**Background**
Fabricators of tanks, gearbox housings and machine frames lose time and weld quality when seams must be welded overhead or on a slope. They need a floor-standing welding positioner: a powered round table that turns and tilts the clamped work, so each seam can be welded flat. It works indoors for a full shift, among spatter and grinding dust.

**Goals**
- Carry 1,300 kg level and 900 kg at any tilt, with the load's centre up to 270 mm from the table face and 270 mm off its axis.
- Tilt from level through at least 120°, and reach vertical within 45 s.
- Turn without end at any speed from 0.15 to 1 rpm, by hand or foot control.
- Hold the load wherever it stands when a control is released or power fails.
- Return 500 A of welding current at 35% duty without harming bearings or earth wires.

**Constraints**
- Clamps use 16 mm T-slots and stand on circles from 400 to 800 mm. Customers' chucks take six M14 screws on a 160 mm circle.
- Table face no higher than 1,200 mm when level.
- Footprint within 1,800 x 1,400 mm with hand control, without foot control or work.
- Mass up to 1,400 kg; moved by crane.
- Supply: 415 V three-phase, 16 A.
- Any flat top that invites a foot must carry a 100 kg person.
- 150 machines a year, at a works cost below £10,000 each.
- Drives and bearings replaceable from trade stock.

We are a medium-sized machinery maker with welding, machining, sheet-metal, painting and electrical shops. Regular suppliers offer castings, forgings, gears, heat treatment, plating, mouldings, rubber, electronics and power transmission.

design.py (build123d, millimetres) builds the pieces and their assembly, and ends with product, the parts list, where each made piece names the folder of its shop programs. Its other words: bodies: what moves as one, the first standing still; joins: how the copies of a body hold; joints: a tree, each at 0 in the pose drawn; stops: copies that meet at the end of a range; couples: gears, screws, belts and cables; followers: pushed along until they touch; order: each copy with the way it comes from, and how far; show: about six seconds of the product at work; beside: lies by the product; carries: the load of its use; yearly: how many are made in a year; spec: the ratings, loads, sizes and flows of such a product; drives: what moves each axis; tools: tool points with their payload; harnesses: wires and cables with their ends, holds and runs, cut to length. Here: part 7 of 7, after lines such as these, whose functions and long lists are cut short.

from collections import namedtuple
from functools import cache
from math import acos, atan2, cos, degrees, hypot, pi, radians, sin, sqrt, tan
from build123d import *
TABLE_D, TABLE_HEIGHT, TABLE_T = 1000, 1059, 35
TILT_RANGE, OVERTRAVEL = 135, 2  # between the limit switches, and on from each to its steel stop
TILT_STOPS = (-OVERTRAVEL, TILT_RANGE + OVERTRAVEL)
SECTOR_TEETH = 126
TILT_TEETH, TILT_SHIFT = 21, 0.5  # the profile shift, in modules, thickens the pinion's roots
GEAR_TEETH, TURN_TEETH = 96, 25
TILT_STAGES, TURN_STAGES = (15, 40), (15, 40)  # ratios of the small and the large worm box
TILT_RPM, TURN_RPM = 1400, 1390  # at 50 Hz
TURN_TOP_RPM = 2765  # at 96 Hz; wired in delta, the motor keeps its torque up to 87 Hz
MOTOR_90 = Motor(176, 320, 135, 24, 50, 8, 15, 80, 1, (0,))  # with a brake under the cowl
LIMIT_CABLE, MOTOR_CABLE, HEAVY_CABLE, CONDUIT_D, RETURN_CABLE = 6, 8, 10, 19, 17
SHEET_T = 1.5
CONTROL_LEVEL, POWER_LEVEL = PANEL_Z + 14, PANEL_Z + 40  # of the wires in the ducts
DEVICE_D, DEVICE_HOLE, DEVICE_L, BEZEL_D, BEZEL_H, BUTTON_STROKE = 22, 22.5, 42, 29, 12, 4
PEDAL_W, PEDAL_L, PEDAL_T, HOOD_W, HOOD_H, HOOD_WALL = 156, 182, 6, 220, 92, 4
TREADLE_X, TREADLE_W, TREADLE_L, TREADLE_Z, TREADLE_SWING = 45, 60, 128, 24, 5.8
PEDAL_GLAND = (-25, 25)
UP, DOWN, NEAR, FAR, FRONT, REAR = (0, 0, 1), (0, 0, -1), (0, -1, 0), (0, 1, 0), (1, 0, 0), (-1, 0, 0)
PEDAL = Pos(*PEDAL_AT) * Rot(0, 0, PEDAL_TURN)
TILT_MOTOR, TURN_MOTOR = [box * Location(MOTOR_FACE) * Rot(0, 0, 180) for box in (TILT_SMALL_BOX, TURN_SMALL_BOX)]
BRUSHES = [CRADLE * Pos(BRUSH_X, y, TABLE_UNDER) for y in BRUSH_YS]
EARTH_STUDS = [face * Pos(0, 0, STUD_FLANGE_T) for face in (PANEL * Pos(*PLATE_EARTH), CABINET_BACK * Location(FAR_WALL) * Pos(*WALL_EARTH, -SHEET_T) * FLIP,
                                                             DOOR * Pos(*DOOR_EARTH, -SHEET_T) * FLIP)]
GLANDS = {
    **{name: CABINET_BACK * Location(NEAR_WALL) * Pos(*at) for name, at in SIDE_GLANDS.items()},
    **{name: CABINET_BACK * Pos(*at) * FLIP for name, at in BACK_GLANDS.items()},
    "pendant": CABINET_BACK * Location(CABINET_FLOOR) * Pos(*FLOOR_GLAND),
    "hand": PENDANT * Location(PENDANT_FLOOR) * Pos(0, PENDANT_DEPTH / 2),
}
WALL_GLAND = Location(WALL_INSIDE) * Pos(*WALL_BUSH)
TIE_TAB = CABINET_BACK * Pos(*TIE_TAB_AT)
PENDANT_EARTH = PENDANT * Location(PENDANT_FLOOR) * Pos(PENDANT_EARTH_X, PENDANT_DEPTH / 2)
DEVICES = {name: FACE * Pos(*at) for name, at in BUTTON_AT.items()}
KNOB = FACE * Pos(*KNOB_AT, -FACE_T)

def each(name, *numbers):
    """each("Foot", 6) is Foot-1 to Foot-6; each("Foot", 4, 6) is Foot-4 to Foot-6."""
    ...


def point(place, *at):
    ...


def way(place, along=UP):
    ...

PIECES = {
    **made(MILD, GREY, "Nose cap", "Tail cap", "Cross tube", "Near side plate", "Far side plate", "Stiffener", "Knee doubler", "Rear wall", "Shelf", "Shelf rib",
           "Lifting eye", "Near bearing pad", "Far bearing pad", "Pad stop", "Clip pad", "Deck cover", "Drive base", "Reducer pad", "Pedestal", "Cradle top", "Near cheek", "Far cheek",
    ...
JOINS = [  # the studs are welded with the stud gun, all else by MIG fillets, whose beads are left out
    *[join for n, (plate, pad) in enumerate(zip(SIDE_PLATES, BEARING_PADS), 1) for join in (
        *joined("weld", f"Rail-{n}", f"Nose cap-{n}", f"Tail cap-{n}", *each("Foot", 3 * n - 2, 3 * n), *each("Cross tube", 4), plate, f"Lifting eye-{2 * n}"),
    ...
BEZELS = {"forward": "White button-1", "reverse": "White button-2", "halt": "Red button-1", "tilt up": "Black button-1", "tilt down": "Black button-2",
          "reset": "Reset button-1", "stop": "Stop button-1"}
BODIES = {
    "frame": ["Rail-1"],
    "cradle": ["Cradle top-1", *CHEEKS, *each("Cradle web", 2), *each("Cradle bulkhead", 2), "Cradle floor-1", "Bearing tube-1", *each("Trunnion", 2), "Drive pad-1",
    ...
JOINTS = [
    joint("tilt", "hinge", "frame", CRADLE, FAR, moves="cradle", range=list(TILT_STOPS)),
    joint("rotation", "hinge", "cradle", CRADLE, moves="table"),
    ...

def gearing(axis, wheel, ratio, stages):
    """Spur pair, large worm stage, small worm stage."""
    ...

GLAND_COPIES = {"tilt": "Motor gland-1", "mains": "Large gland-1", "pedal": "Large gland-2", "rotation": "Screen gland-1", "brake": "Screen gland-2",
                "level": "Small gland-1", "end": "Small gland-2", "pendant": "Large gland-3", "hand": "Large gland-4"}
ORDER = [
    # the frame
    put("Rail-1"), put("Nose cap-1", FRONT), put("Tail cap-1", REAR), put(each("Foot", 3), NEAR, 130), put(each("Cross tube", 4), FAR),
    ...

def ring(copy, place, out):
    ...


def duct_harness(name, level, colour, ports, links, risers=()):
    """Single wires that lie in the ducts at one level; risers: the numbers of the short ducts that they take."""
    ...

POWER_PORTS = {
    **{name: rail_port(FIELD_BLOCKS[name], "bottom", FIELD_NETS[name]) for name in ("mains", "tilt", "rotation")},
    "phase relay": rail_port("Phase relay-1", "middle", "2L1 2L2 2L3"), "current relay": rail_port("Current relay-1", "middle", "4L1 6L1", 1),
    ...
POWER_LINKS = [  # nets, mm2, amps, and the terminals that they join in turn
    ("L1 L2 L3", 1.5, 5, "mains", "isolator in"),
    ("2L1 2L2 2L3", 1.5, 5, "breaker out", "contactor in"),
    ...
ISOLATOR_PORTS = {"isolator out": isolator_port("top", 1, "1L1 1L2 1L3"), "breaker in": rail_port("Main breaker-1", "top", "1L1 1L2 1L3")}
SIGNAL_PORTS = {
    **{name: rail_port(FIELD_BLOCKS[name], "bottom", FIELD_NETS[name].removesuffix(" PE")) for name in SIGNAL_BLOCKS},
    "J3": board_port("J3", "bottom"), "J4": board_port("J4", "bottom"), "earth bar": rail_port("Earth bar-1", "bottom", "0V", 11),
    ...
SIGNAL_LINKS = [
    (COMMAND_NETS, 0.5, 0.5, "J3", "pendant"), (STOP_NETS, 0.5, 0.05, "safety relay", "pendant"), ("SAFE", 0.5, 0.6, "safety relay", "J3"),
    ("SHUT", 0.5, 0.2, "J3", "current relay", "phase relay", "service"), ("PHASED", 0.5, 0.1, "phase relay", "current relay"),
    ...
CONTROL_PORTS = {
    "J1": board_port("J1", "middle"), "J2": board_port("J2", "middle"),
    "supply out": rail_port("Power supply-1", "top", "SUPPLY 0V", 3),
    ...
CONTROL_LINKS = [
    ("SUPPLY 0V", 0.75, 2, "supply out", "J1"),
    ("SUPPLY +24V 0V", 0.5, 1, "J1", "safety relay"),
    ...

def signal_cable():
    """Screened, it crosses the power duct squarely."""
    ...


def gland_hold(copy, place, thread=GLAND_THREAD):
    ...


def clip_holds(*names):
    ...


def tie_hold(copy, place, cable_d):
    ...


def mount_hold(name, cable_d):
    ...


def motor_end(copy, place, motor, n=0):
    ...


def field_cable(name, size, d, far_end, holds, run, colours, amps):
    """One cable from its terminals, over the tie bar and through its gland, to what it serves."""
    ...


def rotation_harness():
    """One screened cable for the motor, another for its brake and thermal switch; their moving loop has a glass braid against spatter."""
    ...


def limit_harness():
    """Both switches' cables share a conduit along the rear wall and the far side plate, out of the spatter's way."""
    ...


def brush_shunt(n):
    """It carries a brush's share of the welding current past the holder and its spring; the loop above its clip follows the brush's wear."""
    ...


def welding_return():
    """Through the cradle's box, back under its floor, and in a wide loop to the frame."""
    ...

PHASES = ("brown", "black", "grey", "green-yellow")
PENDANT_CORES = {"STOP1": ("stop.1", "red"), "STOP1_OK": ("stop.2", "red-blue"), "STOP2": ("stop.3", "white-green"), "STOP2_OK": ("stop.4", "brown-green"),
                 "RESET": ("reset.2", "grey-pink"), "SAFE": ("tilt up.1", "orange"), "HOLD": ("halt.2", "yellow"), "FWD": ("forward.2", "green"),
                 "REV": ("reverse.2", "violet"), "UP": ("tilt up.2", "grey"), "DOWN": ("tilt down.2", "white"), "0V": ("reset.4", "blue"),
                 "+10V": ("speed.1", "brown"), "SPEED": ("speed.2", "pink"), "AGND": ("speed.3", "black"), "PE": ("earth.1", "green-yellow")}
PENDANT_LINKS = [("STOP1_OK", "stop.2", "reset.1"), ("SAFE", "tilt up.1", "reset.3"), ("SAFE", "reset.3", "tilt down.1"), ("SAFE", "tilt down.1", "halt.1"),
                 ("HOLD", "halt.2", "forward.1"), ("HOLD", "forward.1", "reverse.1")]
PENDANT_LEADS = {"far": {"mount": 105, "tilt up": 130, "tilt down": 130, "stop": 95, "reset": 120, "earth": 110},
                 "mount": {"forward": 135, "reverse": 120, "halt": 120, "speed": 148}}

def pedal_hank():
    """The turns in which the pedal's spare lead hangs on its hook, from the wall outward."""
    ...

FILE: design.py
def pendant_harness():
    """The lead's spare length lies under the frame. Its jacket ends inside the pendant, and its cores go on to the buttons."""
    spare = [[x, y, HEAVY_CABLE / 2] for x, y in ((-870, 280), (-720, 400), (-540, 400), (-450, 280), (-450, -280), (-520, -390), (-600, -280), (-600, 130),
                                                  (-670, 220), (-740, 130), (-790, 20), (-880, -10))]
    run = [104, "gland", 4000, [-932, 125, 60], [-930, 210, 12], *spare, [-935, -100, 12], [-925, -250, 30], [-905, -400, 40], [-925, -480, 55], [-935, -520, 118],
           [-930, -542, 200], [-895, -555, 300], "hand", 40]
    harness = field_cable("pendant", 0.5, HEAVY_CABLE, {"by": "strip", "at": point(GLANDS["hand"], 0, 0, -22), "along": UP},
                          {"hand": gland_hold(GLAND_COPIES["hand"], GLANDS["hand"]), **mount_hold("pendant", 5)}, run, [colour for _, colour in PENDANT_CORES.values()], 0.5)
    ends = {name: {"on": copy, "by": "screw", "at": point(DEVICES[name], 0, 0, -DEVICE_L), "out": FAR, "row": FRONT, "pitch": 5 if name in ("stop", "reset") else 8}
            for name, copy in BEZELS.items()}
    ends["speed"] = {"on": "Potentiometer-1", "by": "solder", "at": point(KNOB, 0, 0, -18), "out": FAR, "row": FRONT, "pitch": 6}
    ends["earth"] = {"on": "Pendant earth screw-1", "by": "ring M4", "at": point(PENDANT_EARTH, 0, 0, -SHEET_T), "out": NEAR, "row": UP}
    harness["ends"].update(ends)
    harness["runs"] += [[start, length, end] for start, leads in PENDANT_LEADS.items() for end, length in leads.items()]
    harness["wires"] = [[net, f"far.{n}", pin, f"0.5 mm2 {colour}", 0.5] for n, (net, (pin, colour)) in enumerate(PENDANT_CORES.items(), 1)]
    harness["wires"] += [[net, a, b, f"0.5 mm2 {PENDANT_CORES[net][1]}", 0.5] for net, a, b in PENDANT_LINKS]
    return harness


HARNESSES = [
    duct_harness("Power wiring", POWER_LEVEL, "black", POWER_PORTS, POWER_LINKS, risers=(2, 3)),
    duct_harness("Isolator link", POWER_LEVEL, "black", ISOLATOR_PORTS, [("1L1 1L2 1L3", 1.5, 5, *ISOLATOR_PORTS)]),
    duct_harness("Control wiring", CONTROL_LEVEL, "blue", CONTROL_PORTS, CONTROL_LINKS, risers=(1,)),
    duct_harness("Signal wiring", CONTROL_LEVEL, "blue", SIGNAL_PORTS, SIGNAL_LINKS),
    signal_cable(),
    {"name": "Door bond", "after": "Pedal base-1", "ends": {"cabinet": ring("Earth stud-2", EARTH_STUDS[1], UP), "door": ring("Earth stud-3", EARTH_STUDS[2], DOWN)}, "holds": {},
     "runs": [["cabinet", 235, "door"]], "wires": [["PE", "cabinet.1", "door.1", "4 mm2 flex green-yellow", 0]]},
    field_cable("mains", 2.5, HEAVY_CABLE, {"by": "open", "at": [-895, -100, 5], "out": NEAR}, mount_hold("mains", HEAVY_CABLE),
                [132, "mount", 138, "gland", 690, [-998, -375, 168], [-1002, -420, 130], [-990, -450, 80], [-955, -470, 35], [-905, -460, 8], [-893, -380, 5]], PHASES, 5),
    field_cable("tilt", 1.5, MOTOR_CABLE, motor_end("Tilt motor case-1", TILT_MOTOR, MOTOR_90),
                {**mount_hold("tilt", MOTOR_CABLE), "wall": gland_hold("Motor gland-2", WALL_GLAND), **clip_holds("tilt")},
                [148, "mount", 148, "gland", 305, [-1028, -355, 251], [-1030, -385, 225], [-1016, -405, 182], [-984, -410, 156], "wall", 262, "tilt", 255], PHASES, 2.6),
    rotation_harness(),
    limit_harness(),
    field_cable("pedal", 1.5, HEAVY_CABLE, {"on": "Pedal base-1", "by": "lead", "at": point(PEDAL, PEDAL_GLAND[0], PEDAL_L + 20, PEDAL_GLAND[1]), "out": way(PEDAL, FAR)},
                {"tab": tie_hold("Tie tab-1", TIE_TAB * Rot(0, 0, -90), HEAVY_CABLE)},
                [94, "tab", 84, "gland", 3600, [-925, -385, 226], [-895, -445, 275], *pedal_hank(), [-962, -355, 250], [-965, -380, 170],
                 [-995, -395, 108], [-1070, -390, 52], [-1170, -392, 12], [-1280, -405, 6], [-1355, -420, 12]], PHASES, 0.1),
    pendant_harness(),
    *[brush_shunt(n + 1) for n in range(len(BRUSHES))],
    welding_return(),
]

TILT_RATIO = TILT_STAGES[0] * TILT_STAGES[1] * SECTOR_TEETH / TILT_TEETH
TURN_RATIO = TURN_STAGES[0] * TURN_STAGES[1] * GEAR_TEETH / TURN_TEETH
WORK_OFFSET = 305  # the work's centre may stand so far off the face, and as far off the axis
LOADS = {"tilt": 6560, "rotation": 2990}  # N m of 1000 kg there, at the worst angle; table and cradle add 580 to the tilt's
# The tilt reducer's rated 1760 N m x 126/21 x 0.96, 1.4 times what the rated lift takes; the motor's 7.5 N m x 600 x 0.4 are 1800 at that shaft.
# The rotation motor's 5.15 N m x 600 x 0.36 x 96/25 x 0.96, with the worms' efficiency at 0.1 rpm of the table: the load then asks for 73% of the
# motor's torque at most, and 37% as the root mean square of a turn, which its own fan cools.
RATED = {"tilt": 10100, "rotation": 4100}
PEAK = {"tilt": 11750, "rotation": 6150}  # the slipping clutch's 100 N m x 40 x 0.51 x 126/21 x 0.96; the inverter's 150% for a minute

product = {
    "name": "Tilting rotary welding positioner",
    "yearly": 150,
    "pieces": PIECES,
    "bodies": BODIES,
    "joins": JOINS,
    "joints": JOINTS,
    "stops": [{"joint": "tilt", "at": end, "between": [f"Stop dog-{n}", "Pedestal-1"]} for n, end in enumerate(TILT_STOPS, 1)],
    "couples": [*gearing("Tilt", "Sector rim-1", SECTOR_TEETH / TILT_TEETH, TILT_STAGES), *gearing("Rotation", "Table gear-1", GEAR_TEETH / TURN_TEETH, TURN_STAGES)],
    "followers": [{"joint": f"{name} switch", "between": [f"Limit plunger-{n}", cam], "toward": 1}
                  for n, (name, cam) in enumerate({"level": "Limit cam-1", "end": "Limit cam-2", "door": "Cabinet door-1"}.items(), 1)],
    "drives": [  # the worms lock only at rest, so each motor has a spring-set brake
        {"joint": "tilt", "by": ["Tilt motor case-1", "Tilt motor shaft-1"], "rated": RATED["tilt"], "peak": PEAK["tilt"], "speed": round(6 * TILT_RPM / TILT_RATIO, 2), "brake": True},
        {"joint": "rotation", "by": ["Rotation motor case-1", "Rotation motor shaft-1"], "rated": RATED["rotation"], "peak": PEAK["rotation"], "speed": round(6 * TURN_TOP_RPM / TURN_RATIO, 2), "brake": True},
    ],
    "tools": [{"on": "Table-1", "at": [WORK_OFFSET, 0, TABLE_HEIGHT + WORK_OFFSET], "payload_kg": 1000}],
    "carries": [{"on": ["Table-1"], "newtons": 14700}],
    "beside": ["Pedal base-1", "Pedal hood-1", *each("Treadle", 2)],
    "harnesses": HARNESSES,
    "order": ORDER,
    "show": [
        {"move": {"right treadle": TREADLE_SWING, "tilt down button": BUTTON_STROKE}, "seconds": 0.2},
        {"move": {"tilt": 45, "rotation": 60}, "seconds": 1.3},
        {"move": {"tilt": TILT_RANGE, "rotation": 180}, "seconds": 1.8},
        {"move": {"tilt down button": 0, "tilt up button": BUTTON_STROKE}, "seconds": 0.2},
        {"move": {"tilt": 90, "rotation": 270}, "seconds": 1},
        {"move": {"tilt": 0, "rotation": 360}, "seconds": 1.8},
        {"move": {"right treadle": 0, "tilt up button": 0}, "seconds": 0.2},
    ],
    "spec": {
        "grams": 1250000,
        "volts": 415,
        "watts": 2500,  # drawn by both motors and the controls
        "size": [None, None, TABLE_HEIGHT],
        "loads": [{"joint": axis, "newton_metres": load} for axis, load in LOADS.items()],
        "work": [{"drive": axis, "by": "motor", "out": axis, "travel": travel, "newtons": 1000 * LOADS[axis], "rated": 1000 * RATED[axis]}
                 for axis, travel in (("tilt", TILT_RANGE), ("rotation", 360))],
        "mates": [["Table-1", "T-slot 16"], ["Pendant face-1", "22 hole"],
                  *[[f"{axis} {part}-1", face] for axis in ("Tilt", "Rotation") for part, face in (("shaft", "keyed shaft 45"), ("pinion", "keyed hub 50"))]],
    },
}
